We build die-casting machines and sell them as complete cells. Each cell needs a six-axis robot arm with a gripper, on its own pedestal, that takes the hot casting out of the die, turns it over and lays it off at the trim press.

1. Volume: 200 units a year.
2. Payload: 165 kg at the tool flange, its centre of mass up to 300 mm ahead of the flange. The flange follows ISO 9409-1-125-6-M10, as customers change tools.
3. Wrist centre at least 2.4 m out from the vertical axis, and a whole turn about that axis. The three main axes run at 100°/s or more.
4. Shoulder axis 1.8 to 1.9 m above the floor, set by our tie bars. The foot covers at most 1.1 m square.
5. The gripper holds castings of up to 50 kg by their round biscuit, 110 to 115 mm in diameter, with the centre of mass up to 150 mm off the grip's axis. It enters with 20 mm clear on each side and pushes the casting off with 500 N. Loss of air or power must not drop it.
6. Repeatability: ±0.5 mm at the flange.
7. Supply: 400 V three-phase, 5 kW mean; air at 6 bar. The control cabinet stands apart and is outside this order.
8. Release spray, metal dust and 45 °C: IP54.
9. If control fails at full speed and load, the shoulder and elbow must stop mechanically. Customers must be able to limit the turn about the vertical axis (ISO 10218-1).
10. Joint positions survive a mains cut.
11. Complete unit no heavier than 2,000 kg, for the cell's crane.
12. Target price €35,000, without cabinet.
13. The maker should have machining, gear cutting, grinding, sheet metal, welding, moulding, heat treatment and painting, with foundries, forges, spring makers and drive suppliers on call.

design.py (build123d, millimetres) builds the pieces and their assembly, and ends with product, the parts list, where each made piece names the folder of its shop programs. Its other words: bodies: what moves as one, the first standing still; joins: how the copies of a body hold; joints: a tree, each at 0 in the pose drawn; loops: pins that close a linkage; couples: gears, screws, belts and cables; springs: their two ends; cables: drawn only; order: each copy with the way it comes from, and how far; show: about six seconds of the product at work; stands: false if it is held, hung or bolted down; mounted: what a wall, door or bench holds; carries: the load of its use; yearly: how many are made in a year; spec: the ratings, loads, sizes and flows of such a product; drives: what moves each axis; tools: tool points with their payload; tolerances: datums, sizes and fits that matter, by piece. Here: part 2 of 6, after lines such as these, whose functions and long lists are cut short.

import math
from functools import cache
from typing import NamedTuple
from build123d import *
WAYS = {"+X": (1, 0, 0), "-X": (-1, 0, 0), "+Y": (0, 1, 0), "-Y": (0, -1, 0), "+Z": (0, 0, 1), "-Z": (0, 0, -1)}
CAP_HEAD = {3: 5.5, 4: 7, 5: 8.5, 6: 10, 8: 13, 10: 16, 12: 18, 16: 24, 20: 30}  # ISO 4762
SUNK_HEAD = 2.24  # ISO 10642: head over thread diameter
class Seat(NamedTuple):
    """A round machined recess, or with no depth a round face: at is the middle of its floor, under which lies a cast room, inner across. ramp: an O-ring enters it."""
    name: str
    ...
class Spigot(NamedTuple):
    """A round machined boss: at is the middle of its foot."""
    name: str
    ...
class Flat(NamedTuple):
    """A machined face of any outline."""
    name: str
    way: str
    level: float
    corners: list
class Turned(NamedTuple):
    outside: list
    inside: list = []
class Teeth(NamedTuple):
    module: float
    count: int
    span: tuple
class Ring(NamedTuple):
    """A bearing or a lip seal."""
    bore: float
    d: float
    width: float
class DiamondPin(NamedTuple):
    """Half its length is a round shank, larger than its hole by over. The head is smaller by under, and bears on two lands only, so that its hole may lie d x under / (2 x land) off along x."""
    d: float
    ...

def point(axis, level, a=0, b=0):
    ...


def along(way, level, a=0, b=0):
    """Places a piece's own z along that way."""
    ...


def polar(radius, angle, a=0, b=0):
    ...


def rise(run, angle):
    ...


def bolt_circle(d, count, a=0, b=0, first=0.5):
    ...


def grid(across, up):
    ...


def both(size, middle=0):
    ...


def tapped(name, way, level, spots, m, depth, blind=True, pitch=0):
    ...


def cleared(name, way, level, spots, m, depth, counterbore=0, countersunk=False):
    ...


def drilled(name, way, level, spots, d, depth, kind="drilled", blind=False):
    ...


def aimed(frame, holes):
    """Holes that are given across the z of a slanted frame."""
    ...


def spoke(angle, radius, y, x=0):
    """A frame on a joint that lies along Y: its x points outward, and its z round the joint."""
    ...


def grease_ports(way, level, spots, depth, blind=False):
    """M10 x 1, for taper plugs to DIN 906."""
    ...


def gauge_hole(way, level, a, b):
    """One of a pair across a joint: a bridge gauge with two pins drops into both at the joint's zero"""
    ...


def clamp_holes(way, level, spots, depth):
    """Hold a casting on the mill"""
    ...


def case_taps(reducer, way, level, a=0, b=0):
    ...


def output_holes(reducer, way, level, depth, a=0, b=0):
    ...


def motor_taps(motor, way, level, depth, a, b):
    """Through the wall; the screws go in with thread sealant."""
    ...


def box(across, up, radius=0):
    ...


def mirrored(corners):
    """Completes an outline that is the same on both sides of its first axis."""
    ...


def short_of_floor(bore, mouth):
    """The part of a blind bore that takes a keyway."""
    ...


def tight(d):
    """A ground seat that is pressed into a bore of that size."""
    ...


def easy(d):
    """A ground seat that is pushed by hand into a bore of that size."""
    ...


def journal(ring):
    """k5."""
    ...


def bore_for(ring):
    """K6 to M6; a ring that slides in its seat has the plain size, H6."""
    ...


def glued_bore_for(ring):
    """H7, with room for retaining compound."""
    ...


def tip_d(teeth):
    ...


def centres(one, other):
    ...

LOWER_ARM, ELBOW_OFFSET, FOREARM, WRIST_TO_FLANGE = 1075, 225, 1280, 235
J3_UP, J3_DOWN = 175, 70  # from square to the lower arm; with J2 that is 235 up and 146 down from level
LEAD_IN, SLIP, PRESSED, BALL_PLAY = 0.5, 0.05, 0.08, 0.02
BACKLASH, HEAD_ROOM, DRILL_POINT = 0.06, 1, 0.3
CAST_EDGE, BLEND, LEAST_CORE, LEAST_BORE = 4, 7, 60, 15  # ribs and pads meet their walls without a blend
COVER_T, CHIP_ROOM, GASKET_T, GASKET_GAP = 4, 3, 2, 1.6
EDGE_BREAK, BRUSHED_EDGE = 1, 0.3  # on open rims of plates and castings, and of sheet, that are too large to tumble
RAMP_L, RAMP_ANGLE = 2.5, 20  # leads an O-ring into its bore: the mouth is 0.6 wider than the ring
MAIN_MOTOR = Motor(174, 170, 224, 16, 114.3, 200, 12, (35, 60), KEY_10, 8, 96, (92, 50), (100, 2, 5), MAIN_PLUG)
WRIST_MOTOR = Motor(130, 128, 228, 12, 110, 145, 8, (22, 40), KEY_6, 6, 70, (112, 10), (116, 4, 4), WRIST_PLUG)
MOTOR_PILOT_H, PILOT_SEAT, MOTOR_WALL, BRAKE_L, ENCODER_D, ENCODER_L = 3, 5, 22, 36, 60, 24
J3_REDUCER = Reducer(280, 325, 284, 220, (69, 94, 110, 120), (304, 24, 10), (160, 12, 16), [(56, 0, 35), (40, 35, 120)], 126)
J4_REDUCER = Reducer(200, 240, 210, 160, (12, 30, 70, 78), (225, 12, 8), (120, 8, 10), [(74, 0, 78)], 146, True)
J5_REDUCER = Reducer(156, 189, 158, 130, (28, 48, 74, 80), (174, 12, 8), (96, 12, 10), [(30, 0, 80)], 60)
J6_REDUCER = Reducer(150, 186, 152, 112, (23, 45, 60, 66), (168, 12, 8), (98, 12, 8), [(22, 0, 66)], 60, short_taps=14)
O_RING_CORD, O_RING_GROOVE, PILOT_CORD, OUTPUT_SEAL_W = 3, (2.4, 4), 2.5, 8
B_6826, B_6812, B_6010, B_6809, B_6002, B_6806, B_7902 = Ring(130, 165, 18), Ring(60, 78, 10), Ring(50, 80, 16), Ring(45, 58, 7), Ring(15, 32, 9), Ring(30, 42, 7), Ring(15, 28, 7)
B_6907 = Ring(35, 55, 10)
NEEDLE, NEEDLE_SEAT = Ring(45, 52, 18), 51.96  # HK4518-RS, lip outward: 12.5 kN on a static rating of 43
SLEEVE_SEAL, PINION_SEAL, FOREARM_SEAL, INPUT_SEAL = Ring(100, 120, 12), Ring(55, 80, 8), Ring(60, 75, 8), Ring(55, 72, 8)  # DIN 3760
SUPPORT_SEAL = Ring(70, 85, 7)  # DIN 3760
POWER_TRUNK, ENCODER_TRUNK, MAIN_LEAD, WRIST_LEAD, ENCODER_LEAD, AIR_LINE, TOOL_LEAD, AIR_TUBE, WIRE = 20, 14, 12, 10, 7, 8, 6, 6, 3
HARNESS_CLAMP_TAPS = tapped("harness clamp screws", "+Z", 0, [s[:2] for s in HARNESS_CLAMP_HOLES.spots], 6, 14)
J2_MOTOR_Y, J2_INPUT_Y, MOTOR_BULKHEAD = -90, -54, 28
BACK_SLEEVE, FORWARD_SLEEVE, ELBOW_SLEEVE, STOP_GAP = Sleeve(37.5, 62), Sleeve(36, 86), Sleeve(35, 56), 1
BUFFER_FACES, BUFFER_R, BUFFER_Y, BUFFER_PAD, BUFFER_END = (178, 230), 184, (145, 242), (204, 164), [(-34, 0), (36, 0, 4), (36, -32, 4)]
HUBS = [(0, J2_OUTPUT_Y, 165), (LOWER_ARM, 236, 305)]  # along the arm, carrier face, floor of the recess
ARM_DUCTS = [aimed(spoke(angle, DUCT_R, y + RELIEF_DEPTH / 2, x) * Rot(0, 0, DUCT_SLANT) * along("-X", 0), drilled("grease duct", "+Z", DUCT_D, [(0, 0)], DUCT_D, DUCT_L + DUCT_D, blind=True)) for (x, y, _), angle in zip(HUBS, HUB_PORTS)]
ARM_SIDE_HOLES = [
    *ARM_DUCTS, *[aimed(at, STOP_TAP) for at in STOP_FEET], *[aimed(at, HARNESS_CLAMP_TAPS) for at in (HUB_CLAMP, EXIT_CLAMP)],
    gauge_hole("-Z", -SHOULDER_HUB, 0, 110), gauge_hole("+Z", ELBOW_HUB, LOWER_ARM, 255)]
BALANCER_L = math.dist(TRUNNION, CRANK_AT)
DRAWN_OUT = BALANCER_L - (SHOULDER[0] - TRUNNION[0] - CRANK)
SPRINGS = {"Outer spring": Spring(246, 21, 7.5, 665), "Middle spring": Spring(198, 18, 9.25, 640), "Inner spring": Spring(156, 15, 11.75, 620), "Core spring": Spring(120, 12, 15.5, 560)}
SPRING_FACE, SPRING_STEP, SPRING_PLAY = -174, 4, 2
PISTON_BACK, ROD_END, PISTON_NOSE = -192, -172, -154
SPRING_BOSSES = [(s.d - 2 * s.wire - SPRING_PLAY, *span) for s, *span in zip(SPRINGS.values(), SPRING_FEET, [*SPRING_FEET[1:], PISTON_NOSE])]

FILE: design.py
PISTON = Turned([(SPRINGS["Outer spring"].d, PISTON_BACK, SPRING_FACE), *SPRING_BOSSES], [(45, PISTON_BACK, ROD_END), (60, ROD_END, PISTON_NOSE)])
PISTON_BUSH = Turned([(45 + PRESSED, PISTON_BACK, ROD_END)], [(35.3, PISTON_BACK, ROD_END)])
BALANCER_ROD = Turned([(60 - SLIP, ROD_END, 361)], [(44.3, ROD_END, 361)])
EYE_Z, EYE_W, EYE_SHANK, EYE_PIN, EYE_PIN_L, EYE_PIN_Z = BALANCER_L - DRAWN_OUT, 50, 43.8, 16, 60, 341
EYE = [(-30, 361), (30, 361), (41, EYE_Z - 22, 30), (41, EYE_Z + 41, 41), (-41, EYE_Z + 41, 41), (-41, EYE_Z - 22, 30)]
EYE_SEATS = [Spigot("shank", "-Z", (0, 0, EYE[0][1]), EYE_SHANK, 42), Seat("bearing seat", "+X", (-EYE_W / 2, 0, EYE_Z), NEEDLE_SEAT, EYE_W, NEEDLE_SEAT)]
EYE_HOLE = drilled("cross pin", "+X", EYE_SHANK / 2, [(0, EYE_PIN_Z)], EYE_PIN, EYE_SHANK, "reamed")
ROD_HOLE = drilled("cross pin", "+X", 30, [(0, EYE_PIN_Z)], EYE_PIN, 60, "reamed")

# ================================================================ elbow housing
J3_INPUT_Y = HUBS[1][1] - J3_REDUCER.levels[3]
J3_FLANGE_Y, J3_MOTOR_Y = J3_INPUT_Y + J3_REDUCER.levels[0], J3_INPUT_Y + J2_MOTOR_Y - J2_INPUT_Y
MAIN_INPUT = Turned([(INPUT_SEAL.bore, -32, 34), (40 - 2 * SLIP, 34, 96)], [(35, -32, 24), (9, 24, 44), (14, 44, 96)])
J3_DRUM = [(0, 86), (152, 86, 14), (157, 146, 6), (180, 146, 6), (180, J3_FLANGE_Y), (0, J3_FLANGE_Y)]
ELBOW_WEB, ELBOW_WEB_Y = [(20, -150), (130, -106), (200, -106), (200, 168), (150, 168), (40, 146)], (96, 136)
DOWN_FACE, UP_FACE = BUFFER_FACES[1] + STOP_GAP + J3_DOWN - 270, BUFFER_FACES[0] - STOP_GAP - J3_UP + 90
LUG_R, ELBOW_LUG_Y, UP_LUG_Y = (150, 224), (128, 180), (142, 180)
ELBOW_LUG = [polar(LUG_R[0], DOWN_FACE), (*polar(LUG_R[1], DOWN_FACE), 6), (*polar(LUG_R[1], 54), 6), polar(LUG_R[0], 58)]
UP_LUG = [polar(LUG_R[0], 60), (*polar(LUG_R[1], 72), 6), (*polar(LUG_R[1], UP_FACE), 6), (*polar(J3_DRUM[4][0] + 1, UP_FACE), CAST_EDGE), polar(LUG_R[0], UP_FACE + 30)]
DRUM_CLAMP, DRUM_LEDGE = spoke(155, 165, 104) * Rot(0, 90, 0), ((-38, 46), 30)
LUG_POCKET, LUG_POCKET_Y = (42, *polar(180, 45)), (86, 150)
MOTOR_X, FOREARM_X = 150, 265
ELBOW_BLOCK, ELBOW_BLOCK_Y = [(261, -112, 20), (261, 150, 16), (155, 150, 16), (155, -30, 120), (88, -112, 16)], both(140)
ELBOW_ROOM, ELBOW_ROOM_Y = [(249, -100, 10), (249, 88, 10), (167, 88, 10), (167, -34, 130), (113, -100, 10)], both(128)
ELBOW_SLOT, ELBOW_WINDOW = ((172, 246), (48, 76)), ((-90, 40), (-15, 65))
ELBOW_PAD, ELBOW_PAD_Y, ELBOW_PAD_HOLES = ((172, 244), (-62, -38)), (-147, -120), [(183, -50), (233, -50)]
GEARBOX_HALF, MOTOR_PLATE_X, WAIST_D, WAIST_X, PINION_BOSS, ROUND_FLANGE = 136, (154, 174), 196, (170, 236), 116, 260
GEAR_ROOM_D, GEAR_ROOM_X, FOREARM_SPIGOT, FOREARM_SPIGOT_H, FOREARM_PILOT = 156, 176, 164, 8, 12
GEARBOX_PADS, GEARBOX_PAD_Y, GEARBOX_PAD_Z = (190, 216), both(42), (290, 352)
# The wrist motors: place round the forearm's axis, pinion, wheel
J4_TRAIN = (225, Teeth(2, 24, (232, 252)), Teeth(2, 72, (233, 251)))
J5_TRAIN = (135, Teeth(2, 38, (202, 220)), Teeth(2, 58, (203, 219)))
J6_TRAIN = (45, Teeth(2, 38, (178, 196)), Teeth(2, 58, (179, 195)))
TRAINS = (J4_TRAIN, J5_TRAIN, J6_TRAIN)
WRIST_MOTORS_AT = [polar(centres(pinion, wheel), angle, 0, ELBOW_OFFSET) for angle, pinion, wheel in TRAINS]
J4_BEARING_X, J4_BEARING_BOSS, J4_BOSS_X, J4_ROOM_END = 218, 66, (217, 229), 255
PINION_ROOMS = [(60, J4_BOSS_X[0]), (88, 224), (88, 206)]  # across, end
MOTOR_PAD = [(-136, 89, 12), (68, 89, 8), (68, 225, 8), (136, 225, 8), (136, 361, 12), (-136, 361, 12)]
JUNCTION, JUNCTION_X, GLAND_L = ((4, 80), (100, 220)), (95, MOTOR_X), 14
# Glands, by lead and place: the trunks and the leads of J4 to J6 on the lid, those of J3 underneath
TRUNK_GLANDS, J3_GLANDS = [(POWER_TRUNK, 57, 124), (ENCODER_TRUNK, 20, 118)], [(MAIN_LEAD, 112, 20), (ENCODER_LEAD, 130, 44)]
WRIST_GLANDS = [(WRIST_LEAD, 17, 150), (ENCODER_LEAD, 15, 176), (WRIST_LEAD, 17, 203), (ENCODER_LEAD, 40, 208), (WRIST_LEAD, 64, 205), (ENCODER_LEAD, 68, 182)]
JUNCTION_HOLES = cleared("junction block screws", "-X", JUNCTION_X[0], [(60, 158), (40, 185)], 5, MOTOR_X - JUNCTION_X[0], 6)
TOOL_LINE_AT, TOOL_LINE_HOLE = (113, -14), 17
FOREARM_BOLTS = (226, 8)
ELBOW_SEATS = [
    Seat("J3 flange face", "+Y", (0, J3_FLANGE_Y, 0), 2 * J3_DRUM[4][0], 0, 272),
    Seat("J3 reducer bore", "+Y", (0, J3_INPUT_Y - 2, 0), J3_REDUCER.spigot, J3_REDUCER.levels[0] + 2, 260, 6, ramp=True),
    Flat("J3 motor face", "-Y", J3_MOTOR_Y, box(both(MAIN_MOTOR.square / 2), both(MAIN_MOTOR.square / 2), 10)),
    Seat("J3 motor pilot", "-Y", (0, J3_MOTOR_Y + PILOT_SEAT, 0), MAIN_MOTOR.pilot, PILOT_SEAT, 62),
    Seat("J3 seal seat", "-Y", (0, J3_MOTOR_Y + PILOT_SEAT + INPUT_SEAL.width, 0), INPUT_SEAL.d, INPUT_SEAL.width, 62, 20),
    Flat("wrist motor face", "-X", MOTOR_X, MOTOR_PAD),
    *[Seat("wrist motor pilot", "-X", (MOTOR_X + PILOT_SEAT, *at), WRIST_MOTOR.pilot, PILOT_SEAT, d, end - MOTOR_X - PILOT_SEAT) for at, (d, end) in zip(WRIST_MOTORS_AT, PINION_ROOMS)],
    Seat("forearm face", "+X", (FOREARM_X, 0, ELBOW_OFFSET), ROUND_FLANGE, 0, GEAR_ROOM_D),
    Seat("forearm O-ring", "+X", (FOREARM_X - O_RING_GROOVE[0], 0, ELBOW_OFFSET), FOREARM_SPIGOT + 2 * O_RING_GROOVE[1], O_RING_GROOVE[0], GEAR_ROOM_D, lead_in=False),
    Seat("forearm pilot", "+X", (FOREARM_X - FOREARM_PILOT, 0, ELBOW_OFFSET), FOREARM_SPIGOT, FOREARM_PILOT - O_RING_GROOVE[0], GEAR_ROOM_D),
    Seat("pinion bearing seat", "-X", (J4_BOSS_X[1], *WRIST_MOTORS_AT[0]), B_6907.d, J4_BOSS_X[1] - J4_BOSS_X[0], B_6907.d, lead_in=False),
    Seat("shaft bearing seat", "+X", (GEAR_ROOM_X - B_6002.width, 0, ELBOW_OFFSET), bore_for(B_6002), B_6002.width),
    Seat("inner ring relief", "+X", (GEAR_ROOM_X - B_6002.width - 2, 0, ELBOW_OFFSET), 26, 2, lead_in=False)]
ELBOW_PORTS = [grease_ports("-Y", J3_DRUM[0][1], [(-112, 0), (0, -112)], 22), grease_ports("+Z", GEARBOX_PAD_Z[1], [(GEARBOX_PADS[1], 0)], 52),
               grease_ports("-Y", -WAIST_D / 2, [(sum(WAIST_X) / 2, ELBOW_OFFSET)], 21)]
WRIST_MOTOR_BOLTS = [s for at in WRIST_MOTORS_AT for s in bolt_circle(WRIST_MOTOR.circle, 4, *at)]
ELBOW_HOLES = [
    *ELBOW_PORTS, case_taps(J3_REDUCER, "+Y", J3_FLANGE_Y), motor_taps(MAIN_MOTOR, "-Y", J3_MOTOR_Y, MOTOR_BULKHEAD, 0, 0),
    tapped("motor screws", "-X", MOTOR_X, WRIST_MOTOR_BOLTS, WRIST_MOTOR.screw, 16),
    tapped("forearm screws", "+X", FOREARM_X, bolt_circle(*FOREARM_BOLTS, 0, ELBOW_OFFSET), 12, 22),
    tapped("junction block screws", "-X", MOTOR_X, [s[1:] for s in JUNCTION_HOLES.spots], 5, 13),
    tapped("equipment pad", "-Y", ELBOW_PAD_Y[0], ELBOW_PAD_HOLES, 8, 14),
    tapped("equipment pad", "+Z", GEARBOX_PAD_Z[1], grid(GEARBOX_PADS[:1], both(12)), 8, 12),
    aimed(DRUM_CLAMP, HARNESS_CLAMP_TAPS), gauge_hole("-X", -J3_DRUM[4][0], 165, 0),
    drilled("tool line", "+X", FOREARM_X, [(TOOL_LINE_AT[0], TOOL_LINE_AT[1] + ELBOW_OFFSET)], TOOL_LINE_HOLE, FOREARM_X - MOTOR_PLATE_X[0]),
    clamp_holes("+Y", ELBOW_LUG_Y[1], [polar(195, 45), (228, 62)], ELBOW_LUG_Y[1] - ELBOW_ROOM_Y[1] + CAST_EDGE),
    clamp_holes("+X", ELBOW_BLOCK[0][0], [(-112, 25), (62, 25)], ELBOW_BLOCK[0][0] - ELBOW_BLOCK[2][0])]

# ================================================================ wrist drive in the elbow and forearm: z runs along the forearm from J3
PINION_HUB, PINION_START, SHAFT_END, PINION_WEB = 40, MOTOR_X + 6, MOTOR_X + WRIST_MOTOR.shaft[1], 196
J4_HUB = [(easy(B_6907.bore), PINION_START, J4_BEARING_X), (journal(B_6907), J4_BEARING_X, J4_BEARING_X + B_6907.width), (PINION_HUB, J4_BEARING_X + B_6907.width, J4_TRAIN[1].span[0])]
PINIONS = [Turned([*(J4_HUB if t is J4_TRAIN[1] else [(PINION_HUB, PINION_START, t.span[0])]), (tip_d(t), *t.span)],
                  [(WRIST_MOTOR.shaft[0], PINION_START, SHAFT_END), (6.6, SHAFT_END, PINION_WEB)] + [(11, PINION_WEB, t.span[1])] * (t.span[1] > PINION_WEB)) for _, t, _ in TRAINS]
PINION_KEYWAY = short_of_floor(PINIONS[0].inside[0], "-Z")
J4_END, J5_END, J6_END = 48, 33, 15.5
# Each shaft is pressed home against a shoulder in its wheel, and is eased under the wheel's journal, which so keeps its size. The wheels' bearings seal the gaps between the shafts.
# Each of these bearings is pressed onto its journal on the bench; the next wheel slides over its outer ring by hand, so that no press works through the balls.
J6_WHEEL = Turned([(journal(B_6002), 167, 176), (24, 176, 179), (tip_d(J6_TRAIN[2]), *J6_TRAIN[2].span), (33, 195, 203), (journal(B_6806), 203, 210)], [(0, 167, 181), (J6_END, 181, 210)])
J5_WHEEL = Turned([(tip_d(J5_TRAIN[2]), *J5_TRAIN[2].span), (49, 219, 233), (journal(B_6809), 233, 240)], [(glued_bore_for(B_6806), 203, 210), (39, 210, 212), (29, 212, 214), (J5_END, 214, 240)])
J4_WHEEL = Turned([(tip_d(J4_TRAIN[2]), *J4_TRAIN[2].span), (65, 251, 259), (journal(B_6812), 259, 269)], [(glued_bore_for(B_6809), 233, 240), (55, 240, 242), (44, 242, 244), (J4_END, 244, 269)])
J4_KEYWAY, J5_KEYWAY, J6_KEYWAY = (J4_END, 242, 269), (J5_END, 212, 240), short_of_floor(J6_WHEEL.inside[1], "+Z")
J4_SHAFT = Turned([(J4_END - 2 * SLIP, 244, 246), (tight(J4_END), 246, 258), (easy(J4_END), 258, 269), (48.3, 269, 893), (easy(J4_END), 893, 962)], [(38.3, 244, 962)])
J5_SHAFT = Turned([(J5_END - 2 * SLIP, 214, 216), (tight(J5_END), 216, 231), (easy(J5_END), 231, 240), (33.7, 240, 1001), (J5_END - SLIP, 1001, 1031)], [(23.7, 214, 1031)])
J6_SHAFT = Turned([(J6_END - 2 * SLIP, 181, 183), (tight(J6_END), 183, 201), (easy(J6_END), 201, 210), (16, 210, 1167), (J6_END - SLIP, 1167, 1197)])
STEADY = Turned([(J5_SHAFT.inside[0][0] - 0.4, 690, 710)], [(J6_SHAFT.outside[-2][0] + SLIP, 690, 710)])  # keeps the inner shaft from whirling
KEY_FROM_END, END_FLOAT = 13, 0.3
J4_SUN = Turned([(FOREARM_SEAL.bore, -30, 0), (74 - 2 * SLIP, 0, 70)], [(J4_END, -30, 37), (42, 37, 70)])  # slides on with sealant up to its shoulder; a set screw bears on the key
J4_RAMP_L = 5.5  # leads the gear into the lip of the forearm's seal, to DIN 3760
J4_RAMP = [(FOREARM_SEAL.bore / 2, J4_SUN.outside[0][1] + J4_RAMP_L), (FOREARM_SEAL.bore / 2 - rise(J4_RAMP_L, RAMP_ANGLE), J4_SUN.outside[0][1])]
J4_SUN_TAP = tapped("set screw", "+X", 37, [(0, J4_SUN.inside[0][2] - KEY_FROM_END)], 5, 12, False)

# ================================================================ forearm
J4_INPUT_X, FOREARM_FLANGE_X = 925, 292
J4_FLANGE_X = J4_INPUT_X + J4_REDUCER.levels[0]
FOREARM_SKIN = [(0, FOREARM_X), (130, FOREARM_X), (130, FOREARM_FLANGE_X - 1, 3), (73, FOREARM_FLANGE_X + 1, 22), (73, 866, 25), (120, 908, 8), (120, J4_FLANGE_X), (0, J4_FLANGE_X)]
FOREARM_ROOM = [(0, 284), (62, 284, 14), (62, 876, 20), (76, 890, 3), (0, 890)]  # the cone thickens toward the collar, which feeds it
J4_SEAL_X, J4_CHAMBER, J4_BEARING_FLOOR = 899, 180, J4_WHEEL.outside[-1][2] + END_FLOAT
FOREARM_PADS, FOREARM_PAD, FOREARM_PAD_Z, FOREARM_PAD_PITCH = (425, 597, 769), (24, 76), (52, 84), 50
GROMMET_X, GROMMET_Z, GROMMET, GROMMET_SLOT = (356, 784), TOOL_LINE_AT[1], Turned([(22.6, -10, 0), (28, 0, 2)]), (10.5, 15.5)
GROMMET_HOLES = drilled("grommets", "+Y", FOREARM_SKIN[3][0], grid(GROMMET_X, [GROMMET_Z]), 22, 18)
FOREARM_SEATS = [
    Seat("flange face", "-X", (FOREARM_X, 0, 0), ROUND_FLANGE, 0, FOREARM_SPIGOT),
    Spigot("spigot", "-X", (FOREARM_X, 0, 0), FOREARM_SPIGOT - 3 * SLIP, FOREARM_SPIGOT_H),
    Seat("shaft bearing seat", "-X", (J4_BEARING_FLOOR, 0, 0), B_6812.d, J4_BEARING_FLOOR - FOREARM_X + FOREARM_SPIGOT_H, 70, 20),
    Seat("J4 flange face", "+X", (J4_FLANGE_X, 0, 0), 2 * FOREARM_SKIN[6][0], 0, 192),
    Seat("J4 reducer bore", "+X", (J4_INPUT_X - 2, 0, 0), J4_REDUCER.spigot, J4_REDUCER.levels[0] + 2, J4_CHAMBER, 16, ramp=True),
    Seat("J4 seal seat", "+X", (J4_SEAL_X, 0, 0), FOREARM_SEAL.d, FOREARM_SEAL.width, 66, 12)]
FOREARM_BOLT_HOLES = cleared("flange screws", "+X", FOREARM_FLANGE_X + 1, bolt_circle(*FOREARM_BOLTS), 12, FOREARM_FLANGE_X + 1 - FOREARM_X, 12)
FOREARM_PORTS = [grease_ports(way, z, [(916, 0)], 32) for way, z in zip(("-Z", "+Z"), both(FOREARM_SKIN[6][0]))]
FOREARM_HOLES = [
    FOREARM_BOLT_HOLES, GROMMET_HOLES, *FOREARM_PORTS, case_taps(J4_REDUCER, "+X", J4_FLANGE_X), gauge_hole("+Y", FOREARM_SKIN[6][0], J4_INPUT_X, 0),
    tapped("cable pads", "+Z", FOREARM_PAD_Z[1], grid(FOREARM_PADS, both(FOREARM_PAD_PITCH / 2)), 8, 12),
    drilled("tool line", "-X", FOREARM_X, [TOOL_LINE_AT], TOOL_LINE_HOLE, FOREARM_FLANGE_X + 1 - FOREARM_X)]

# ================================================================ wrist housing: from the wrist centre
J4_OUTPUT_X = J4_INPUT_X + J4_REDUCER.levels[3] - FOREARM
WRIST_BACK, WRIST_FRONT, WRIST_FLANGE = J4_OUTPUT_X - 5, -240, 210
WRIST_NECK = [(0, WRIST_BACK), (105, WRIST_BACK), (105, WRIST_FRONT, 4), (68, WRIST_FRONT, 5), (68, -208, 60), (53, -166, 60), (51, 0), (0, 0)]
WRIST_BOSS, WRIST_BOSS_Y, WRIST_DRUM, WRIST_DRUM_Y = 108, (-60, 53), 232, (-122, -40)
WRIST_WEB, WRIST_WEB_X = ((-50, 0), both(46)), (-112, -5)
NECK_ROOM = [(0, -261), (42, -261), (42, -126), (0, -126)]
MITRE_ROOM_D, MITRE_ROOM_X, MITRE_ROOM_Y = 80, (-102, -18), (-56, 29)
J5_INPUT_Y, JOURNAL_Y, CARTRIDGE_D, CARTRIDGE_Y = -52, 58, 46, 70
CARTRIDGE_NOSE, CARTRIDGE_STEP = 45, 51  # only the nose is pressed in, so that the thin journal round the rest isn't swollen
J5_FLANGE_Y, J5_OUTPUT_Y = J5_INPUT_Y - J5_REDUCER.levels[0], J5_INPUT_Y - J5_REDUCER.levels[3]
JOURNAL_FOOT, SEAL_RELIEF, SEAL_RELIEF_Y = 47, WRIST_BOSS + 2, 46
# The lip of the support seal runs on a hardened ring, which also backs the bearing
SEAL_RACE = Turned([(SUPPORT_SEAL.bore, JOURNAL_FOOT, JOURNAL_Y - 1), (65, JOURNAL_Y - 1, JOURNAL_Y)], [(easy(B_6812.bore), JOURNAL_FOOT, JOURNAL_Y)])

LIP_RAMP_L, LIP_RAMP_ANGLE = 2, 15
LIP_RAMP = [(SUPPORT_SEAL.bore / 2, SEAL_RACE.outside[0][2] - LIP_RAMP_L), (SUPPORT_SEAL.bore / 2 - rise(LIP_RAMP_L, LIP_RAMP_ANGLE), SEAL_RACE.outside[0][2])]
QUILL_BEARINGS = (J4_OUTPUT_X, -126)
WRIST_SEATS = [
    Seat("flange face", "-X", (WRIST_BACK, 0, 0), WRIST_FLANGE, 0, 152),
    Seat("carrier pilot", "-X", (J4_OUTPUT_X, 0, 0), J4_REDUCER.carrier, J4_OUTPUT_X - WRIST_BACK, 72),
    Seat("rear bearing seat", "-X", (QUILL_BEARINGS[0] + B_6010.width, 0, 0), bore_for(B_6010), B_6010.width, B_6010.d),
    Seat("front bearing seat", "-X", (QUILL_BEARINGS[1] + B_6010.width, 0, 0), bore_for(B_6010), B_6010.width, 67, lead_in=False),
    Seat("gear passage", "-X", (MITRE_ROOM_X[0], 0, 0), 75, 8, 75, lead_in=False),
    Seat("J5 flange seat", "-Y", (0, J5_FLANGE_Y, 0), J5_REDUCER.flange + 7, J5_FLANGE_Y - WRIST_DRUM_Y[0], 148),
    Seat("J5 reducer bore", "-Y", (0, J5_INPUT_Y + 1, 0), J5_REDUCER.spigot, J5_REDUCER.levels[0] + 1, MITRE_ROOM_D + 2, ramp=True),
    Spigot("support journal", "+Y", (0, JOURNAL_FOOT, 0), journal(B_6812), CARTRIDGE_Y - JOURNAL_FOOT),
    Seat("cartridge bore", "+Y", (0, MITRE_ROOM_Y[1], 0), CARTRIDGE_NOSE, CARTRIDGE_Y - MITRE_ROOM_Y[1], CARTRIDGE_NOSE, lead_in=False),
    Seat("cartridge mouth", "+Y", (0, CARTRIDGE_STEP - 1, 0), CARTRIDGE_D, CARTRIDGE_Y - CARTRIDGE_STEP + 1, CARTRIDGE_NOSE)]
WRIST_PORT = grease_ports("+Y", WRIST_DRUM_Y[1], [polar(68, -100), polar(68, 100)], 11)
# A bracket on the flange turns with J4, and carries the tool line back over the reducer's screws and the forearm's collar. It stands aside of the zero gauge
BRACKET_TURN, BRACKET_T, BRACKET_W, BRACKET_BEND, BRACKET_Y, BRACKET_END, BRACKET_GUIDES = Rot(-15, 0, 0), 4, 40, 4, (76, 126), -392, (-380, -262)
BRACKET_HOLES = cleared("bracket screws", "+X", WRIST_FRONT + BRACKET_T, grid([88], both(10)), 6, BRACKET_T)
BRACKET_TAPS = tapped("bracket screws", "+X", WRIST_FRONT, [tuple((BRACKET_TURN * Pos(s)).position)[1:] for s in BRACKET_HOLES.spots], 6, 14)
WRIST_HOLES = [
    WRIST_PORT, BRACKET_TAPS, case_taps(J5_REDUCER, "-Y", J5_FLANGE_Y), tapped("carrier screws", "-X", J4_OUTPUT_X, bolt_circle(*J4_REDUCER.output_bolts[:2]), 10, 26),
    gauge_hole("+Y", WRIST_FLANGE / 2, -262, 0), gauge_hole("-X", -WRIST_DRUM / 2, -110, 0)]

# ================================================================ gears and shafts of the wrist
LARGE_MITRE, SMALL_MITRE = (2.5, 28, 11, 40, 56, 48), (2, 20, 8, 14, 30, 30)  # module, teeth, face, bore, hub, back from the apex
STUB_PAIR = (-73, -30)  # the stub's two bearings stand as far apart as a cartridge's
# Where both rings of a 25 degree pair have tight fits, the spacer between the inner rings is ground longer than what parts the outer ones, so that the preload stays light
FIT_ALLOWANCE = 0.04
QUILL = Turned([(journal(B_6010), -277, -261), (57, -261, -126), (journal(B_6010), -126, -110), (48, -110, -48), (tight(40), -48, -30)], [(J5_END, -277, -245), (25, -245, STUB_PAIR[0]), (bore_for(B_7902), *STUB_PAIR)])
# The gears of J6 are pressed on as well as keyed: the fit alone holds 35 N m, against 26 at peak. The shafts end short of them, and the journals short of the bearings, so that the washers clamp the stacks.
GEAR_BORE, END_GAP = SMALL_MITRE[3], 0.5
STUB = Turned([(24, -111, -76), (19, -76, STUB_PAIR[0]), (journal(B_7902), STUB_PAIR[0], STUB_PAIR[1] - END_GAP), (tight(GEAR_BORE), STUB_PAIR[1] - END_GAP, -16 - END_GAP)], [(J6_END, -111, -81), (0, -81, -16 - END_GAP)])
STUB_KEYWAY = short_of_floor(STUB.inside[0], "-Z")
STUB_GAP = (STUB_PAIR[0] + B_7902.width, STUB_PAIR[1] - B_7902.width)
QUILL_SPACER = Turned([(B_7902.d - 2 * SLIP, STUB_GAP[0], STUB_GAP[1] - FIT_ALLOWANCE)], [(24.5, STUB_GAP[0], STUB_GAP[1] - FIT_ALLOWANCE)])
NOSE_CLOSURE = 0.02  # the nose is H7/u6, and stays tight in hot aluminium; its bearing seat is ground larger by what that fit closes it
CARTRIDGE = Turned([(CARTRIDGE_NOSE + PRESSED, 30, CARTRIDGE_STEP), (easy(CARTRIDGE_D), CARTRIDGE_STEP, CARTRIDGE_Y), (54, CARTRIDGE_Y, 73)], [(B_7902.d + NOSE_CLOSURE, 30, 37), (25, 37, 66), (B_7902.d, 66, 73)])
# Four pins of the ram pass through the transfer gear and press on the cartridge's end, so that no force goes through the bearings.
# With the gear turned over the tapped holes, a puller's screws go in the same way.
RAM_CIRCLE = 37
PULLER_TAPS = tapped("puller screws", "+Z", CARTRIDGE.outside[-1][2], bolt_circle(RAM_CIRCLE, 4, first=0), 4, 8)
BEARING_SPACER = Turned([(19, *CARTRIDGE.inside[1][1:])], [(B_7902.bore + 2 * SLIP, *CARTRIDGE.inside[1][1:])])  # ground to the width of its cartridge's shoulder, which gives the matched pair its preload
CROSS_SHAFT, CROSS_KEYS = Turned([(tight(GEAR_BORE), 16 + END_GAP, 30), (journal(B_7902), 30, 73 - END_GAP), (tight(GEAR_BORE), 73 - END_GAP, 91 - END_GAP)]), (23, 83)
GEAR_WASHER = Ring(5.3, 19, 2)
*CROSS_SHAFT_TAPS, IDLER_PIN_TAP, STUB_TAP, J6_SUN_TAP = (tapped("end screw", way, z - END_GAP * WAYS[way][2], [(0, 0)], 5, 10) for way, z in (("-Z", 16), ("+Z", 91), ("+Z", 91), ("+Z", -16), ("-Z", -22)))
MITRE_TAP = tapped("set screw", "+Y", LARGE_MITRE[4] / 2, [(0, 42)], 5, 9, False)
QUILL_KEY, STUB_KEY = -39, -23
TRANSFER_TEETH = Teeth(2, 28, (75, 91))
IDLER_TEETH = TRANSFER_TEETH._replace(count=29)
IDLER_X = centres(TRANSFER_TEETH, IDLER_TEETH)
CROSS_X = 2 * IDLER_X
TRANSFER_GEAR = Turned([(22, 73, 75), (tip_d(TRANSFER_TEETH), *TRANSFER_TEETH.span)], [(GEAR_BORE, 73, 91)])
RAM_HOLES = drilled("ram pins", "+Z", TRANSFER_TEETH.span[1], bolt_circle(RAM_CIRCLE, 4), 6, TRANSFER_TEETH.span[1] - TRANSFER_TEETH.span[0])
IDLER_BACK, IDLER_FRONT = IDLER_TEETH.span
IDLER_GAP = (IDLER_BACK + B_7902.width, IDLER_FRONT - B_7902.width)
IDLER_RIB = (IDLER_GAP[0], IDLER_GAP[1] - FIT_ALLOWANCE)  # lies between the outer rings, and holds the idler on them both ways
IDLER = Turned([(tip_d(IDLER_TEETH), *IDLER_TEETH.span)], [(bore_for(B_7902), IDLER_BACK, IDLER_RIB[0]), (25, *IDLER_RIB), (bore_for(B_7902), IDLER_RIB[1], IDLER_FRONT)])
IDLER_SPACER = Turned([(19, *IDLER_GAP)], [(B_7902.bore + 2 * SLIP, *IDLER_GAP)])  # ground to suit the rib
# The pin's shank places it; its flange is screwed down in line with the teeth's force, and keeps it from rocking
IDLER_FLANGE, IDLER_FLANGE_T, IDLER_SCREWS = 40, 4, grid([0], both(14.5))
IDLER_FLANGE_Y = (CARTRIDGE_Y, CARTRIDGE_Y + IDLER_FLANGE_T)
IDLER_PIN = Turned([(12 + PRESSED / 2, 56, CARTRIDGE_Y), (IDLER_FLANGE, *IDLER_FLANGE_Y), (19, IDLER_FLANGE_Y[1], IDLER_BACK), (journal(B_7902), IDLER_BACK, IDLER_FRONT - END_GAP)])
IDLER_PIN_HOLES = cleared("idler pin screws", "+Z", IDLER_FLANGE_Y[1], IDLER_SCREWS, 4, IDLER_FLANGE_T, countersunk=True)
J5_SUN = Turned([(tight(40), -22, -4), (48, -4, -1), (30 - 2 * SLIP, -1, 70)])
J6_SUN = Turned([(tight(GEAR_BORE), -22 + END_GAP, -8), (26, -8, -1), (22 - 2 * SLIP, -1, 58)])

# ================================================================ swing body, swing arm and flange
J6_INPUT_X = 152
J6_FLANGE_X, J6_OUTPUT_X = J6_INPUT_X + J6_REDUCER.levels[0], J6_INPUT_X + J6_REDUCER.levels[3]
SWING_CONE = [(0, CROSS_X - 2), (48, CROSS_X - 2, 10), (97, 153, 8), (97, J6_FLANGE_X), (0, J6_FLANGE_X)]
SWING_BARREL, SWING_BARREL_Y, SWING_ROOM, SWING_ROOM_Y = 66, (-34, 62), 50, (-26, 29)
OVAL, OVAL_R, OVAL_Y, OVAL_POCKET, OVAL_FLOOR = ((-60, 166), both(62)), 56, (55, 104), ((-42, 147), both(44)), 72
OVAL_POCKET_R, OVAL_SCREWS = 43, [(-51, 0), (157, 0), *grid((10, 100), both(53))]
BRIDGE_Y, BRIDGE_X, DRUM_CLEAR = -100, (106, 168), 238
BRIDGE = mirrored([(-56, 96, 3), (-72, 96, 8), (BRIDGE_Y + 4, 60, 4)])
BRIDGE_PAD = box((120, BRIDGE_X[1]), both(54), 3)
BRIDGE_SCREWS, BRIDGE_DOWELS, SMALL_DOWEL = grid([134], (-39, -13, 13, 39)), grid([156], both(42)), (10, 20)
SMALL_DIAMOND = DiamondPin(*SMALL_DOWEL, 0.03, 0.03, 2)  # the second pin of the bridge, and the pin beside the tool's spigot
SEAL_COLLAR, SEAL_COLLAR_Y = 100, JOURNAL_FOOT + 1
PORT_BOSS, PORT_BOSS_Z = (20, CROSS_X + 10, 0), (30, 50)  # sunk into the cone, to clear the neck at the end of J5
# The transfer gears' case and the room of J6 each have an inlet and, across the gears from it, an outlet
SWING_PORTS = [ports for way, side in (("+Z", 1), ("-Z", -1)) for ports in (
    grease_ports(way, side * OVAL[1][1], [(IDLER_X - side * IDLER_X / 2, 88)], 18), grease_ports(way, side * PORT_BOSS_Z[1], [PORT_BOSS[1:]], 28))]
SWING_SEATS = [
    Flat("cover face", "+Y", OVAL_Y[1], box(*OVAL, OVAL_R)),
    Seat("cartridge collar", "+Y", (CROSS_X, CARTRIDGE_Y, 0), 56, OVAL_FLOOR - CARTRIDGE_Y, lead_in=False),
    Seat("cartridge bore", "+Y", (CROSS_X, SWING_ROOM_Y[1], 0), CARTRIDGE_NOSE, CARTRIDGE_Y - SWING_ROOM_Y[1], CARTRIDGE_NOSE, lead_in=False),
    Seat("cartridge mouth", "+Y", (CROSS_X, CARTRIDGE_STEP - 1, 0), CARTRIDGE_D, CARTRIDGE_Y - CARTRIDGE_STEP + 1, CARTRIDGE_NOSE),
    Seat("idler collar", "+Y", (IDLER_X, CARTRIDGE_Y, 0), IDLER_FLANGE + 1, OVAL_FLOOR - CARTRIDGE_Y),
    Flat("bridge face", "-Y", BRIDGE_Y, BRIDGE_PAD),
    Seat("seal collar", "-Y", (0, SEAL_COLLAR_Y, 0), SEAL_COLLAR, 0, 70),
    Seat("support seal seat", "-Y", (0, SEAL_COLLAR_Y + SUPPORT_SEAL.width, 0), SUPPORT_SEAL.d, SUPPORT_SEAL.width, 70),
    Seat("support bearing seat", "-Y", (0, JOURNAL_Y + B_6812.width, 0), bore_for(B_6812), JOURNAL_Y + B_6812.width - SEAL_COLLAR_Y - SUPPORT_SEAL.width, 70, 8),
    Seat("J6 flange face", "+X", (J6_FLANGE_X, 0, 0), 2 * SWING_CONE[3][0], 0, 142),
    Seat("J6 reducer bore", "+X", (J6_INPUT_X - 1, 0, 0), J6_REDUCER.spigot, J6_REDUCER.levels[0] + 1, SWING_ROOM - 2, J6_INPUT_X - 1 - CROSS_X, ramp=True)]
SWING_HOLES = [
    *SWING_PORTS, case_taps(J6_REDUCER, "+X", J6_FLANGE_X), tapped("cover screws", "+Y", OVAL_Y[1], OVAL_SCREWS, 5, 13),
    tapped("bridge screws", "-Y", BRIDGE_Y, BRIDGE_SCREWS, 10, 23), drilled("dowels", "-Y", BRIDGE_Y, BRIDGE_DOWELS, SMALL_DOWEL[0], 11, "reamed", True),
    tapped("idler pin screws", "+Y", CARTRIDGE_Y, [(IDLER_X + x, z) for x, z in IDLER_SCREWS], IDLER_PIN_HOLES.screw, 9),
    drilled("idler pin", "+Y", CARTRIDGE_Y, [(IDLER_X, 0)], 12, CARTRIDGE_Y - OVAL_Y[0], "reamed"), gauge_hole("-Z", -SWING_CONE[3][0], 165, 0)]
OVAL_COVER_HOLES = cleared("cover screws", "+Z", COVER_T, OVAL_SCREWS, 5, COVER_T, countersunk=True)
LINE_GUIDE, LINE_GUIDE_X = (both(18), (0, 26)), 216  # holds the tool line on a tongue of the cover, beyond the screws of J6
OVAL_TONGUE = ((OVAL_POCKET[0][1], LINE_GUIDE_X + 12), both(BRACKET_W / 2))
LINE_GUIDE_HOLES = cleared("line guide screws", "+Z", LINE_GUIDE[1][1], grid([0], both(12.5)), 4, LINE_GUIDE[1][1], 5.5)
LINE_GUIDE_TAPS = tapped("line guide screws", "+Z", COVER_T, grid([LINE_GUIDE_X], [s[1] for s in LINE_GUIDE_HOLES.spots]), 4, COVER_T, False)
BRACKET_GUIDE_TAPS = tapped("line guide screws", "+Y", BRACKET_Y[1] + BRACKET_T, grid(BRACKET_GUIDES, [s[1] for s in LINE_GUIDE_HOLES.spots]), 4, BRACKET_T, False)
SWING_DISC, SWING_DISC_Y = 238, (-156, -128)
TONGUE = [(120, BRIDGE_Y), (168, BRIDGE_Y), (168, -128, 20), (147, -156), (100, -156), (100, -128), (120, -128, 3)]
ROUND_COVER_TONGUE, ROUND_SCREWS = ((90, 147), both(54)), bolt_circle(220, 6)
SWING_POCKET = [(66, -162), (100, -162), (98, -141, 5), (68, -141, 5)]
SWING_ARM_SEATS = [
    Seat("cover face", "-Y", (0, SWING_DISC_Y[0], 0), SWING_DISC), Flat("cover face", "-Y", SWING_DISC_Y[0], box(*ROUND_COVER_TONGUE)),
    Flat("bridge face", "+Y", BRIDGE_Y, box((120, BRIDGE_X[1]), both(54))),
    Seat("carrier pilot", "+Y", (0, J5_OUTPUT_Y, 0), J5_REDUCER.carrier, SWING_DISC_Y[1] - J5_OUTPUT_Y)]
J5_CARRIER_HOLES = output_holes(J5_REDUCER, "-Y", SWING_DISC_Y[0], J5_OUTPUT_Y - SWING_DISC_Y[0])
BRIDGE_HOLES = cleared("bridge screws", "-Y", SWING_DISC_Y[0], BRIDGE_SCREWS, 10, BRIDGE_Y - SWING_DISC_Y[0], 11)
SWING_ARM_HOLES = [
    J5_CARRIER_HOLES, BRIDGE_HOLES, gauge_hole("-X", -SWING_DISC / 2, sum(SWING_DISC_Y) / 2, 0),
    tapped("cover screws", "-Y", SWING_DISC_Y[0], ROUND_SCREWS, 5, 11), drilled("dowels", "+Y", BRIDGE_Y, BRIDGE_DOWELS, SMALL_DOWEL[0], 11, "reamed", True)]
ROUND_COVER_HOLES = cleared("cover screws", "+Z", COVER_T, ROUND_SCREWS, 5, COVER_T, countersunk=True)
FLANGE_BACK, FLANGE_RECESS, TOOL_BOLTS, TOOL_PIN = J6_OUTPUT_X - 4, 80, bolt_circle(125, 6), [polar(62.5, 0)]  # ISO 9409-1-125-6-M10
TOOL_FLANGE = Turned([(160, FLANGE_BACK, WRIST_TO_FLANGE)], [(J6_REDUCER.carrier, FLANGE_BACK, J6_OUTPUT_X), (0, J6_OUTPUT_X, WRIST_TO_FLANGE - 8), (FLANGE_RECESS, WRIST_TO_FLANGE - 8, WRIST_TO_FLANGE)])
J6_CARRIER_HOLES = output_holes(J6_REDUCER, "+Z", WRIST_TO_FLANGE, WRIST_TO_FLANGE - J6_OUTPUT_X)
FLANGE_HOLES = [J6_CARRIER_HOLES, tapped("tool screws", "+Z", WRIST_TO_FLANGE, TOOL_BOLTS, 10, WRIST_TO_FLANGE - FLANGE_BACK, False), drilled("tool pin", "+Z", WRIST_TO_FLANGE, TOOL_PIN, 10, 12, "reamed", True)]
FLANGE_GAUGE = gauge_hole("-Y", -TOOL_FLANGE.outside[0][0] / 2, 0, 226)

# ================================================================ extractor tool
ADAPTER_FACE = WRIST_TO_FLANGE + 12
ADAPTER = Turned([(FLANGE_RECESS - SLIP, WRIST_TO_FLANGE - 6, WRIST_TO_FLANGE), (154, WRIST_TO_FLANGE, ADAPTER_FACE)])
ADAPTER_BOLT_HOLES = cleared("tool screws", "+Z", ADAPTER_FACE, TOOL_BOLTS, 10, 12, countersunk=True)
ADAPTER_HOLES = [ADAPTER_BOLT_HOLES, drilled("tool pin", "+Z", ADAPTER_FACE, TOOL_PIN, 10, 12, "reamed")]
BAR, BAR_Y, BAR_SLOT = ((ADAPTER_FACE, 935), both(42.5)), both(20), ((768, 856), both(20))  # 25 MPa at its root when a casting is turned over
# Its weld has a throat of 8 all round: fillets of leg 11.5 on the broad sides, 23 from the screw heads; on the narrow sides, 8.8 from them, a filled bevel under a fillet of leg 5
BAR_BEVEL = 8
BAR_OUTLINE = mirrored([(BAR[0][0], BAR[1][1] - BAR_BEVEL), (BAR[0][0] + BAR_BEVEL, BAR[1][1]), (BAR[0][1], BAR[1][1])])
GRIP_Y, JAW_T, JAW_PLAY, LINK_T = BAR_Y[0] - 49, 20, 0.1, 6
JAW_CYLINDER, JAW_CYLINDER_X, JAW_BORE, JAW_ROD, JAW_PISTON = 96, (771, 855), 80, 20, (792, 812)
# Drawn back, the links straighten and the jaws shut: with the pads screwed home they open by 80, and press a biscuit of 109 to 117
# with 1.3 kN or more each at 5 bar. The pads screw out in whole turns, by up to 22 for biscuits down to 73.
JAW_STROKE = (-4, 26)
JAW_CYLINDER_HOLES = cleared("cylinder screws", "-X", JAW_CYLINDER_X[0], grid(both(36, GRIP_Y), both(36)), 8, 84, 6)  # ISO 21287, size 80
GRIPPER_WALL, GRIPPER_BACK_Y, PIVOT_BOSS = (JAW_CYLINDER_X[1], 869), (BAR_Y[0] - 15, BAR_Y[0]), 36
GRIPPER_BACK = mirrored([(GRIPPER_WALL[0], JAW_CYLINDER / 2), (880, JAW_CYLINDER / 2, 12), (922, 84, 12), (966, 84, 20), (966, 48, 12), (954, 36, 12)])
PIVOT, TAIL, YOKE_PIN, LINK_PIN, LINK_W = (945, 63), (884, 76), (898, 13), 10, 20
PIVOTS, PIVOT_D, PIVOT_SHOULDER, PIVOT_THREAD, PIVOT_HEAD = grid(PIVOT[:1], both(PIVOT[1])), 16, 50, (12, 18), (24, 11)  # ISO 7379
TIE_T, TIE_W = 10, 14  # the plate that ties the pivots' outer ends against the toggle's thrust
PIVOT_PLAY = 0.2  # on each side of a jaw; jaws, yoke and tie plate are milled to thickness
PIVOT_FACE, PIVOT_TOP = GRIP_Y + JAW_T / 2 + PIVOT_PLAY, GRIP_Y - JAW_T / 2 - PIVOT_PLAY - TIE_T
TIE_HOLES = drilled("pivots", "+Z", TIE_T, PIVOTS, PIVOT_D, TIE_T, "reamed")
GRIPPER_SCREWS = grid((888, 920), both(26))
GRIPPER_BOLT_HOLES = cleared("bar screws", "-Y", GRIPPER_BACK_Y[0], GRIPPER_SCREWS, 8, 15)
GRIPPER_SEATS = [Seat("pivot seat", "-Y", point("Y", PIVOT_TOP + PIVOT_SHOULDER, *at), PIVOT_D, PIVOT_TOP + PIVOT_SHOULDER - PIVOT_FACE) for at in PIVOTS]
# The yoke slides on two pillars between the wall and a block of the body. They take the 1540 N that a casting puts across it, which the piston rod could not
GUIDE_BLOCK, GUIDE_RIB_BLEND = ((940, GRIPPER_BACK[5][0]), both(38)), 10
GUIDE_BLOCK_Y = (GRIP_Y - JAW_T / 2 + LEAD_IN, PIVOT_FACE)
PILLARS, PILLAR_L, PILLAR_PLAY, PILLAR_BUSH = both(28), 100, 0.03, Ring(10, 12, 15)  # ISO 3547
PILLAR_HOLES = drilled("guide pillars", "-X", GRIPPER_WALL[0], grid([GRIP_Y], PILLARS), PILLAR_BUSH.bore, GUIDE_BLOCK[0][1] - GRIPPER_WALL[0], "reamed")
GRIPPER_HOLES = [
    GRIPPER_BOLT_HOLES, tapped("pivots", "-Y", PIVOT_TOP + PIVOT_SHOULDER, PIVOTS, PIVOT_THREAD[0], BAR_Y[0] - PIVOT_TOP - PIVOT_SHOULDER, False),
    tapped("cylinder screws", "-X", GRIPPER_WALL[0], [s[1:] for s in JAW_CYLINDER_HOLES.spots], 8, 17),
    drilled("piston rod", "-X", GRIPPER_WALL[0], [(GRIP_Y, 0)], JAW_ROD + 2, 14), PILLAR_HOLES]
PAD_AT, PAD, PAD_H = (1128, 70), (both(24), both(38)), 27
VEE_SLOPE, VEE_APEX, VEE_ROOT, VEE_ROOT_W, TOOTH_PITCH = 35, 1.5, 9, 30, 4  # heights over the pad's back
TOOTH_DEPTH = TOOTH_PITCH / 2 * math.sqrt(1 - rise(1, VEE_SLOPE) ** 2)  # as a 90 degree point leaves it on the slope
PAD_STUD, STEADY_PIN, STEADY_PIN_X = (10, 40), (10, 40), -16  # the pin keeps the pad from turning on its stud
PAD_HOLES = [tapped("stud", "+Z", VEE_ROOT, [(0, 0)], PAD_STUD[0], VEE_ROOT, False), drilled("steady pin", "+Z", VEE_ROOT, [(STEADY_PIN_X, 0)], STEADY_PIN[0] + 2 * SLIP, VEE_ROOT)]
PIVOT_BUSH, LINK_BUSH = Ring(PIVOT_D, 18, JAW_T), Ring(LINK_PIN, 12, JAW_T)  # ISO 3547
PAD_LOCK = tapped("pad lock", "+Z", JAW_T / 2, [(PAD_AT[0] + STEADY_PIN_X, PAD_AT[1] + 5)], 5, 7, False)
JAW = [(862, 74, 12), (895, 94, 25), (950, 92, 60), (1048, 122, 30), (1126, 101, 40), (1154, PAD_AT[1], 2), (1103, PAD_AT[1], 2), (1097, 81, 12), (1048, 96, 20), (990, 76, 30), (958, 38, 22), (915, 50, 40)]
JAW_HOLES = [drilled("pivot", "+Z", JAW_T / 2, [PIVOT], PIVOT_BUSH.d, JAW_T, "reamed"), drilled("link pin", "+Z", JAW_T / 2, [TAIL], LINK_BUSH.d, JAW_T, "reamed"),
             tapped("pad", "-Y", PAD_AT[1], [(PAD_AT[0], 0)], PAD_STUD[0], 32, False), drilled("steady pin", "-Y", PAD_AT[1], [(PAD_AT[0] + STEADY_PIN_X, 0)], STEADY_PIN[0], 38, "reamed"), PAD_LOCK]
LINK_L, LINK_ANGLE = math.dist(TAIL, YOKE_PIN), math.degrees(math.atan2(TAIL[1] - YOKE_PIN[1], TAIL[0] - YOKE_PIN[0]))
LINK_HOLES = drilled("pins", "+Z", LINK_T, [(0, 0), (LINK_L, 0)], LINK_PIN, LINK_T, "reamed")
LINK = box((-LINK_W / 2, LINK_L + LINK_W / 2), both(LINK_W / 2), LINK_W / 2)
CLIP, CLIP_AT, LINK_PIN_L, PLATE_CORNER = Ring(8, 16, 1), 16.25, 38, 6  # DIN 6799
YOKE, YOKE_STUD = ((875, 911), GUIDE_BLOCK[1]), (12, 25, 12)  # thread, length, and how much of it is in the yoke
ROD_TAP = tapped("stud", "+Z", YOKE[0][0], [(0, 0)], YOKE_STUD[0], 20)
YOKE_HOLES = [drilled("link pins", "+Z", JAW_T / 2, grid(YOKE_PIN[:1], both(YOKE_PIN[1])), LINK_BUSH.d, JAW_T, "reamed"), tapped("piston rod", "-X", YOKE[0][0], [(0, 0)], YOKE_STUD[0], 15),
              drilled("pillar bushes", "-X", YOKE[0][0], grid(PILLARS, [0]), PILLAR_BUSH.d, YOKE[0][1] - YOKE[0][0], "reamed")]
REED_SWITCH, REED_SWITCHES = (22, 5, 5), [(798, 16), (828, -16)]
PORT_D, PORT_PITCH, PORT_DEPTH, FITTING_D, FITTING_L, TUBE_Y, JAW_PORT_Y = 9.73, 0.907, 7, 11, 16, BAR_Y[1] + 6, GRIP_Y + JAW_CYLINDER / 2  # G1/8
JAW_PORTS = tapped("air ports", "+Y", JAW_PORT_Y, [(780, -6), (846, 6)], PORT_D, PORT_DEPTH, False, PORT_PITCH)
OPENING_PORT, CLOSING_PORT = JAW_PORTS.spots
# A check valve on the closing port holds the casting if a tube bursts. Its own tube lies under that of its pilot, which comes from a tee on the opening port
CHECK_VALVE_D, CHECK_DROP, CHECK_BENDS = 16, 14, (804, 822)
PUSHER_Y, PUSHER_X, PUSHER_BODY, PUSHER_CHANNEL = 52, (712, 930), ((BAR_Y[1], 76), both(42)), ((0, 32), both(26))
PUSHER_RODS, PUSHER_ROD, PUSHER_BORE, PUSHER_PISTON, PUSHER_STROKE, PUSHER_ROD_X = both(21), 16, 32, (745, 770), 125, (585, 985)
PUSHER_ROD_HOLES = [tapped("plate screw", way, x, [(0, 0)], 8, 16) for way, x in zip(("-Z", "+Z"), PUSHER_ROD_X)]
PUSHER_HOLES = cleared("cylinder screws", "+Y", PUSHER_BODY[0][1], grid((730, 910), both(35)), 5, 56, 6)
PUSHER_PORTS = tapped("air ports", "-X", PUSHER_X[0], grid([TUBE_Y + 2], both(34)), PORT_D, PORT_DEPTH, False, PORT_PITCH)
ROD_PLATE, ROD_PLATE_T = ((34, 122), both(55)), 10
PUSH_PLATE, PUSH_PLATE_T, SPACER_D, SPACER_L = ((24, 152), both(58)), 12, 14, 30
PUSH_TONGUE = ((GRIP_Y - 25, PUSHER_Y), both(30))  # passes between the open pads, and ends its stroke beyond the jaws' tips
SPACERS = grid((66, 108), both(42))
ROD_PLATE_BOLT_HOLES = cleared("rod screws", "+Z", ROD_PLATE_T, grid([PUSHER_Y], PUSHER_RODS), 8, ROD_PLATE_T)
ROD_PLATE_HOLES = [ROD_PLATE_BOLT_HOLES, tapped("spacers", "+Z", ROD_PLATE_T, SPACERS, 8, ROD_PLATE_T, False)]
PUSH_PLATE_HOLES = cleared("spacer screws", "+Z", PUSH_PLATE_T, SPACERS, 8, PUSH_PLATE_T, countersunk=True)
VALVES, VALVES_Y = ((400, 510), both(30)), (BAR_Y[1], 52)
VALVE_HOLES = cleared("valve screws", "+Y", VALVES_Y[1], [(420, 0), (490, 0)], 5, 32)
LINE_CLAMP, LINE_CLAMP_X, LINE_Y = ((BAR_Y[1], 50), both(22)), 372, 36
LINE_CLAMP_HOLES = cleared("line clamp screws", "+Y", LINE_CLAMP[0][1], grid([LINE_CLAMP_X], both(15)), 6, 30, 10)
BAR_HOLES = [
    tapped("line clamp screws", "+Y", BAR_Y[1], [s[::2] for s in LINE_CLAMP_HOLES.spots], 6, 13),
    tapped("gripper screws", "-Y", BAR_Y[0], GRIPPER_SCREWS, 8, 18),
    tapped("pusher and valve screws", "+Y", BAR_Y[1], [s[::2] for s in PUSHER_HOLES.spots + VALVE_HOLES.spots], 5, 12)]


# ================================================================ sketches and features


def outline(corners):
    """A face through the corners, each rounded by its radius."""
    spots, stations = [Vector(*c[:2]) for c in corners], []
    for k, (corner, here) in enumerate(zip(corners, spots)):
        if len(corner) == 2 or not corner[2]:
            stations.append([here])
            continue
        back, on = ((spots[j % len(spots)] - here).normalized() for j in (k - 1, k + 1))
        half, radius = math.radians(back.get_angle(on)) / 2, corner[2]
        run = radius / math.tan(half)
        stations.append([here + back * run, here + (back + on).normalized() * (radius / math.sin(half) - radius), here + on * run])
    edges = []
    for station, following in zip(stations, stations[1:] + stations[:1]):
        if len(station) == 3:
            edges.append(Edge.make_three_point_arc(*station))
        if (following[0] - station[-1]).length > 1e-6:
            edges.append(Edge.make_line(station[-1], following[0]))
    return Face(Wire(edges))


def oblong(across, up, radius=0):
    return outline(box(across, up, radius))


def disc(d, a=0, b=0):
    return Face(Wire(Edge.make_circle(d / 2, Plane((a, b, 0)))))


def flats(count, across, radius=0):
    return outline([(*p, radius) for p in bolt_circle(across / math.cos(math.pi / count), count)])


def pad(axis, sketch, span, edge=0, blend=0, mode=Mode.ADD):
    """Extrudes the sketch over the span. edge rounds both its ends, and blend fillets it into what is there."""
    plane = {"X": Plane.YZ.offset(span[0]), "Y": Plane.XZ.offset(-span[0]), "Z": Plane.XY.offset(span[0])}[axis[-1]]
    solid = extrude(plane * sketch, span[1] - span[0], WAYS["+" + axis[-1]], mode=Mode.PRIVATE).solid()
    if edge:
        ends = solid.faces().sort_by(Axis((0, 0, 0), WAYS["+" + axis[-1]]))
        solid = solid.fillet(edge, ends[0].edges() + ends[-1].edges())
    add(solid, mode=mode)
    if blend:
        fillet(edges(Select.NEW), blend)


def pocket(axis, sketch, span, edge=0):
    pad(axis, sketch, span, edge, mode=Mode.SUBTRACT)


def spin(way, corners, a=0, b=0, level=0, mode=Mode.ADD):
    """Revolves corners (radius, height) about that way."""
    place = along(way, level, a, b)
    revolve(place * (Plane.XZ * outline(corners)), Axis(place.position, WAYS[way]), mode=mode)


def contour(steps, side):
    """The corners (radius, z) of turned steps, outside (side 1) or inside (-1), with a lead-in on each edge that stands out."""
    corners = []
    for k, (d, start, end) in enumerate(steps):
        drops = [side * (d - steps[j][0]) / 2 if 0 <= j < len(steps) else math.inf for j in (k - 1, k + 1)]
        first, last = ((side > 0 or d >= LEAST_BORE) and drop > 1.5 * LEAD_IN for drop in drops)
        corners += [(d / 2 - side * LEAD_IN, start), (d / 2, start + LEAD_IN)] if first else [(d / 2, start)]
        corners += [(d / 2, end - LEAD_IN), (d / 2 - side * LEAD_IN, end)] if last else [(d / 2, end)]
    return corners


def turn(piece):
    inside = piece.inside or [(0, piece.outside[0][1], piece.outside[-1][2])]
    spin("+Z", contour(piece.outside, 1) + contour(inside, -1)[::-1])


def sink(way, spots, corners):
    """Cuts a revolved shape, corners (radius, height over the spot), at each spot."""
    cutter = revolve(Plane.XZ * outline(corners), Axis.Z, mode=Mode.PRIVATE).solid()
    add([Pos(spot) * along(way, 0) * cutter for spot in spots], mode=Mode.SUBTRACT)


def core_hole(holes):
    """Diameter and depth of what is drilled before a tap or a reamer."""
    if holes.kind == "tapped":
        return round(holes.d - holes.pitch + 0.01, 1), holes.depth + 2.5 * holes.pitch
    return (round(holes.d) - 0.25, holes.depth + 1) if holes.kind == "reamed" else (holes.d, holes.depth)


def drill(*patterns):
    for h in patterns:
        r, (core_d, core_depth) = h.d / 2, core_hole(h)
        mouth, floor = [(r, 0)], [(r, -h.depth), (0, -h.depth)]
        if h.counterbore:
            wide = (CAP_HEAD[h.screw] + HEAD_ROOM) / 2
            mouth = [(wide, 0), (wide, -h.counterbore), (r, -h.counterbore)]
        if h.countersunk:
            wide = SUNK_HEAD * h.screw / 2
            mouth = [(wide, 0), (r, r - wide)]
        if h.blind:
            below = [(core_d / 2, -h.depth), (core_d / 2, -core_depth)] if h.kind != "drilled" else []
            floor = [(r, -h.depth), *below, (0, -core_depth - DRILL_POINT * core_d)]
        sink(h.way, h.spots, [(0, 0), *mouth, *floor])


def plug_of(d, low, high):
    return [(0, low), (d / 2, low), (d / 2, high), (0, high)]


def machine(features, holes=(), stock=0):
    """The spigots, seats and holes of a piece; with stock, the same places as they are cast."""
    for f in features:
        if isinstance(f, Spigot):
            r = f.d / 2
            corners = plug_of(f.d + 2 * stock, 0, f.height + stock) if stock else [(0, 0), (r, 0), (r, f.height - LEAD_IN), (r - LEAD_IN, f.height), (0, f.height)]
            revolve(Pos(f.at) * along(f.way, 0) * (Plane.XZ * outline(corners)), Axis(f.at, WAYS[f.way]))
        elif stock and isinstance(f, Flat):
            pad(f.way, outline(f.corners), (f.level, f.level + stock) if f.way[0] == "+" else (f.level - stock, f.level))
        elif stock and not f.depth:
            extrude(Pos(f.at) * along(f.way, 0) * disc(f.d), stock, WAYS[f.way])
    for s in (f for f in features if isinstance(f, Seat)):
        r = s.d / 2
        if s.depth and not stock:
            long, wide = (RAMP_L, rise(RAMP_L, RAMP_ANGLE)) if s.ramp else (LEAD_IN, LEAD_IN * s.lead_in)
            sink(s.way, [s.at], [(0, 0), (r, 0), (r, s.depth - long), (r + wide, s.depth), (0, s.depth)])
        elif s.depth and s.d >= LEAST_CORE:
            sink(s.way, [s.at], plug_of(s.d - 2 * stock, 0 if s.inner >= s.d - 2 * stock else stock, s.depth + stock))
        if s.room:
            sink(s.way, [s.at], plug_of(s.inner, -s.room, stock if s.inner < s.d - 2 * stock else 0))
    if not stock:
        drill(*holes)

def break_rim(way, level):
    """Chamfers the outline of the face that looks that way on that level."""
    axis = Axis((0, 0, 0), WAYS["+" + way[1]])
    face = faces().filter_by(axis).filter_by_position(axis, *both(SLIP, level)).sort_by(SortBy.AREA)[-1]
    chamfer(face.outer_wire().edges(), EDGE_BREAK)


def brush_outline(thickness):
    """Breaks the cut edges of a sheet on both its sides."""
    corners = edges().filter_by(lambda edge: math.isclose(edge.length, thickness))
    cut = faces().filter_by(lambda face: any(edge in corners for edge in face.edges()))
    chamfer([edge for edge in cut.edges() if edge not in corners], BRUSHED_EDGE)
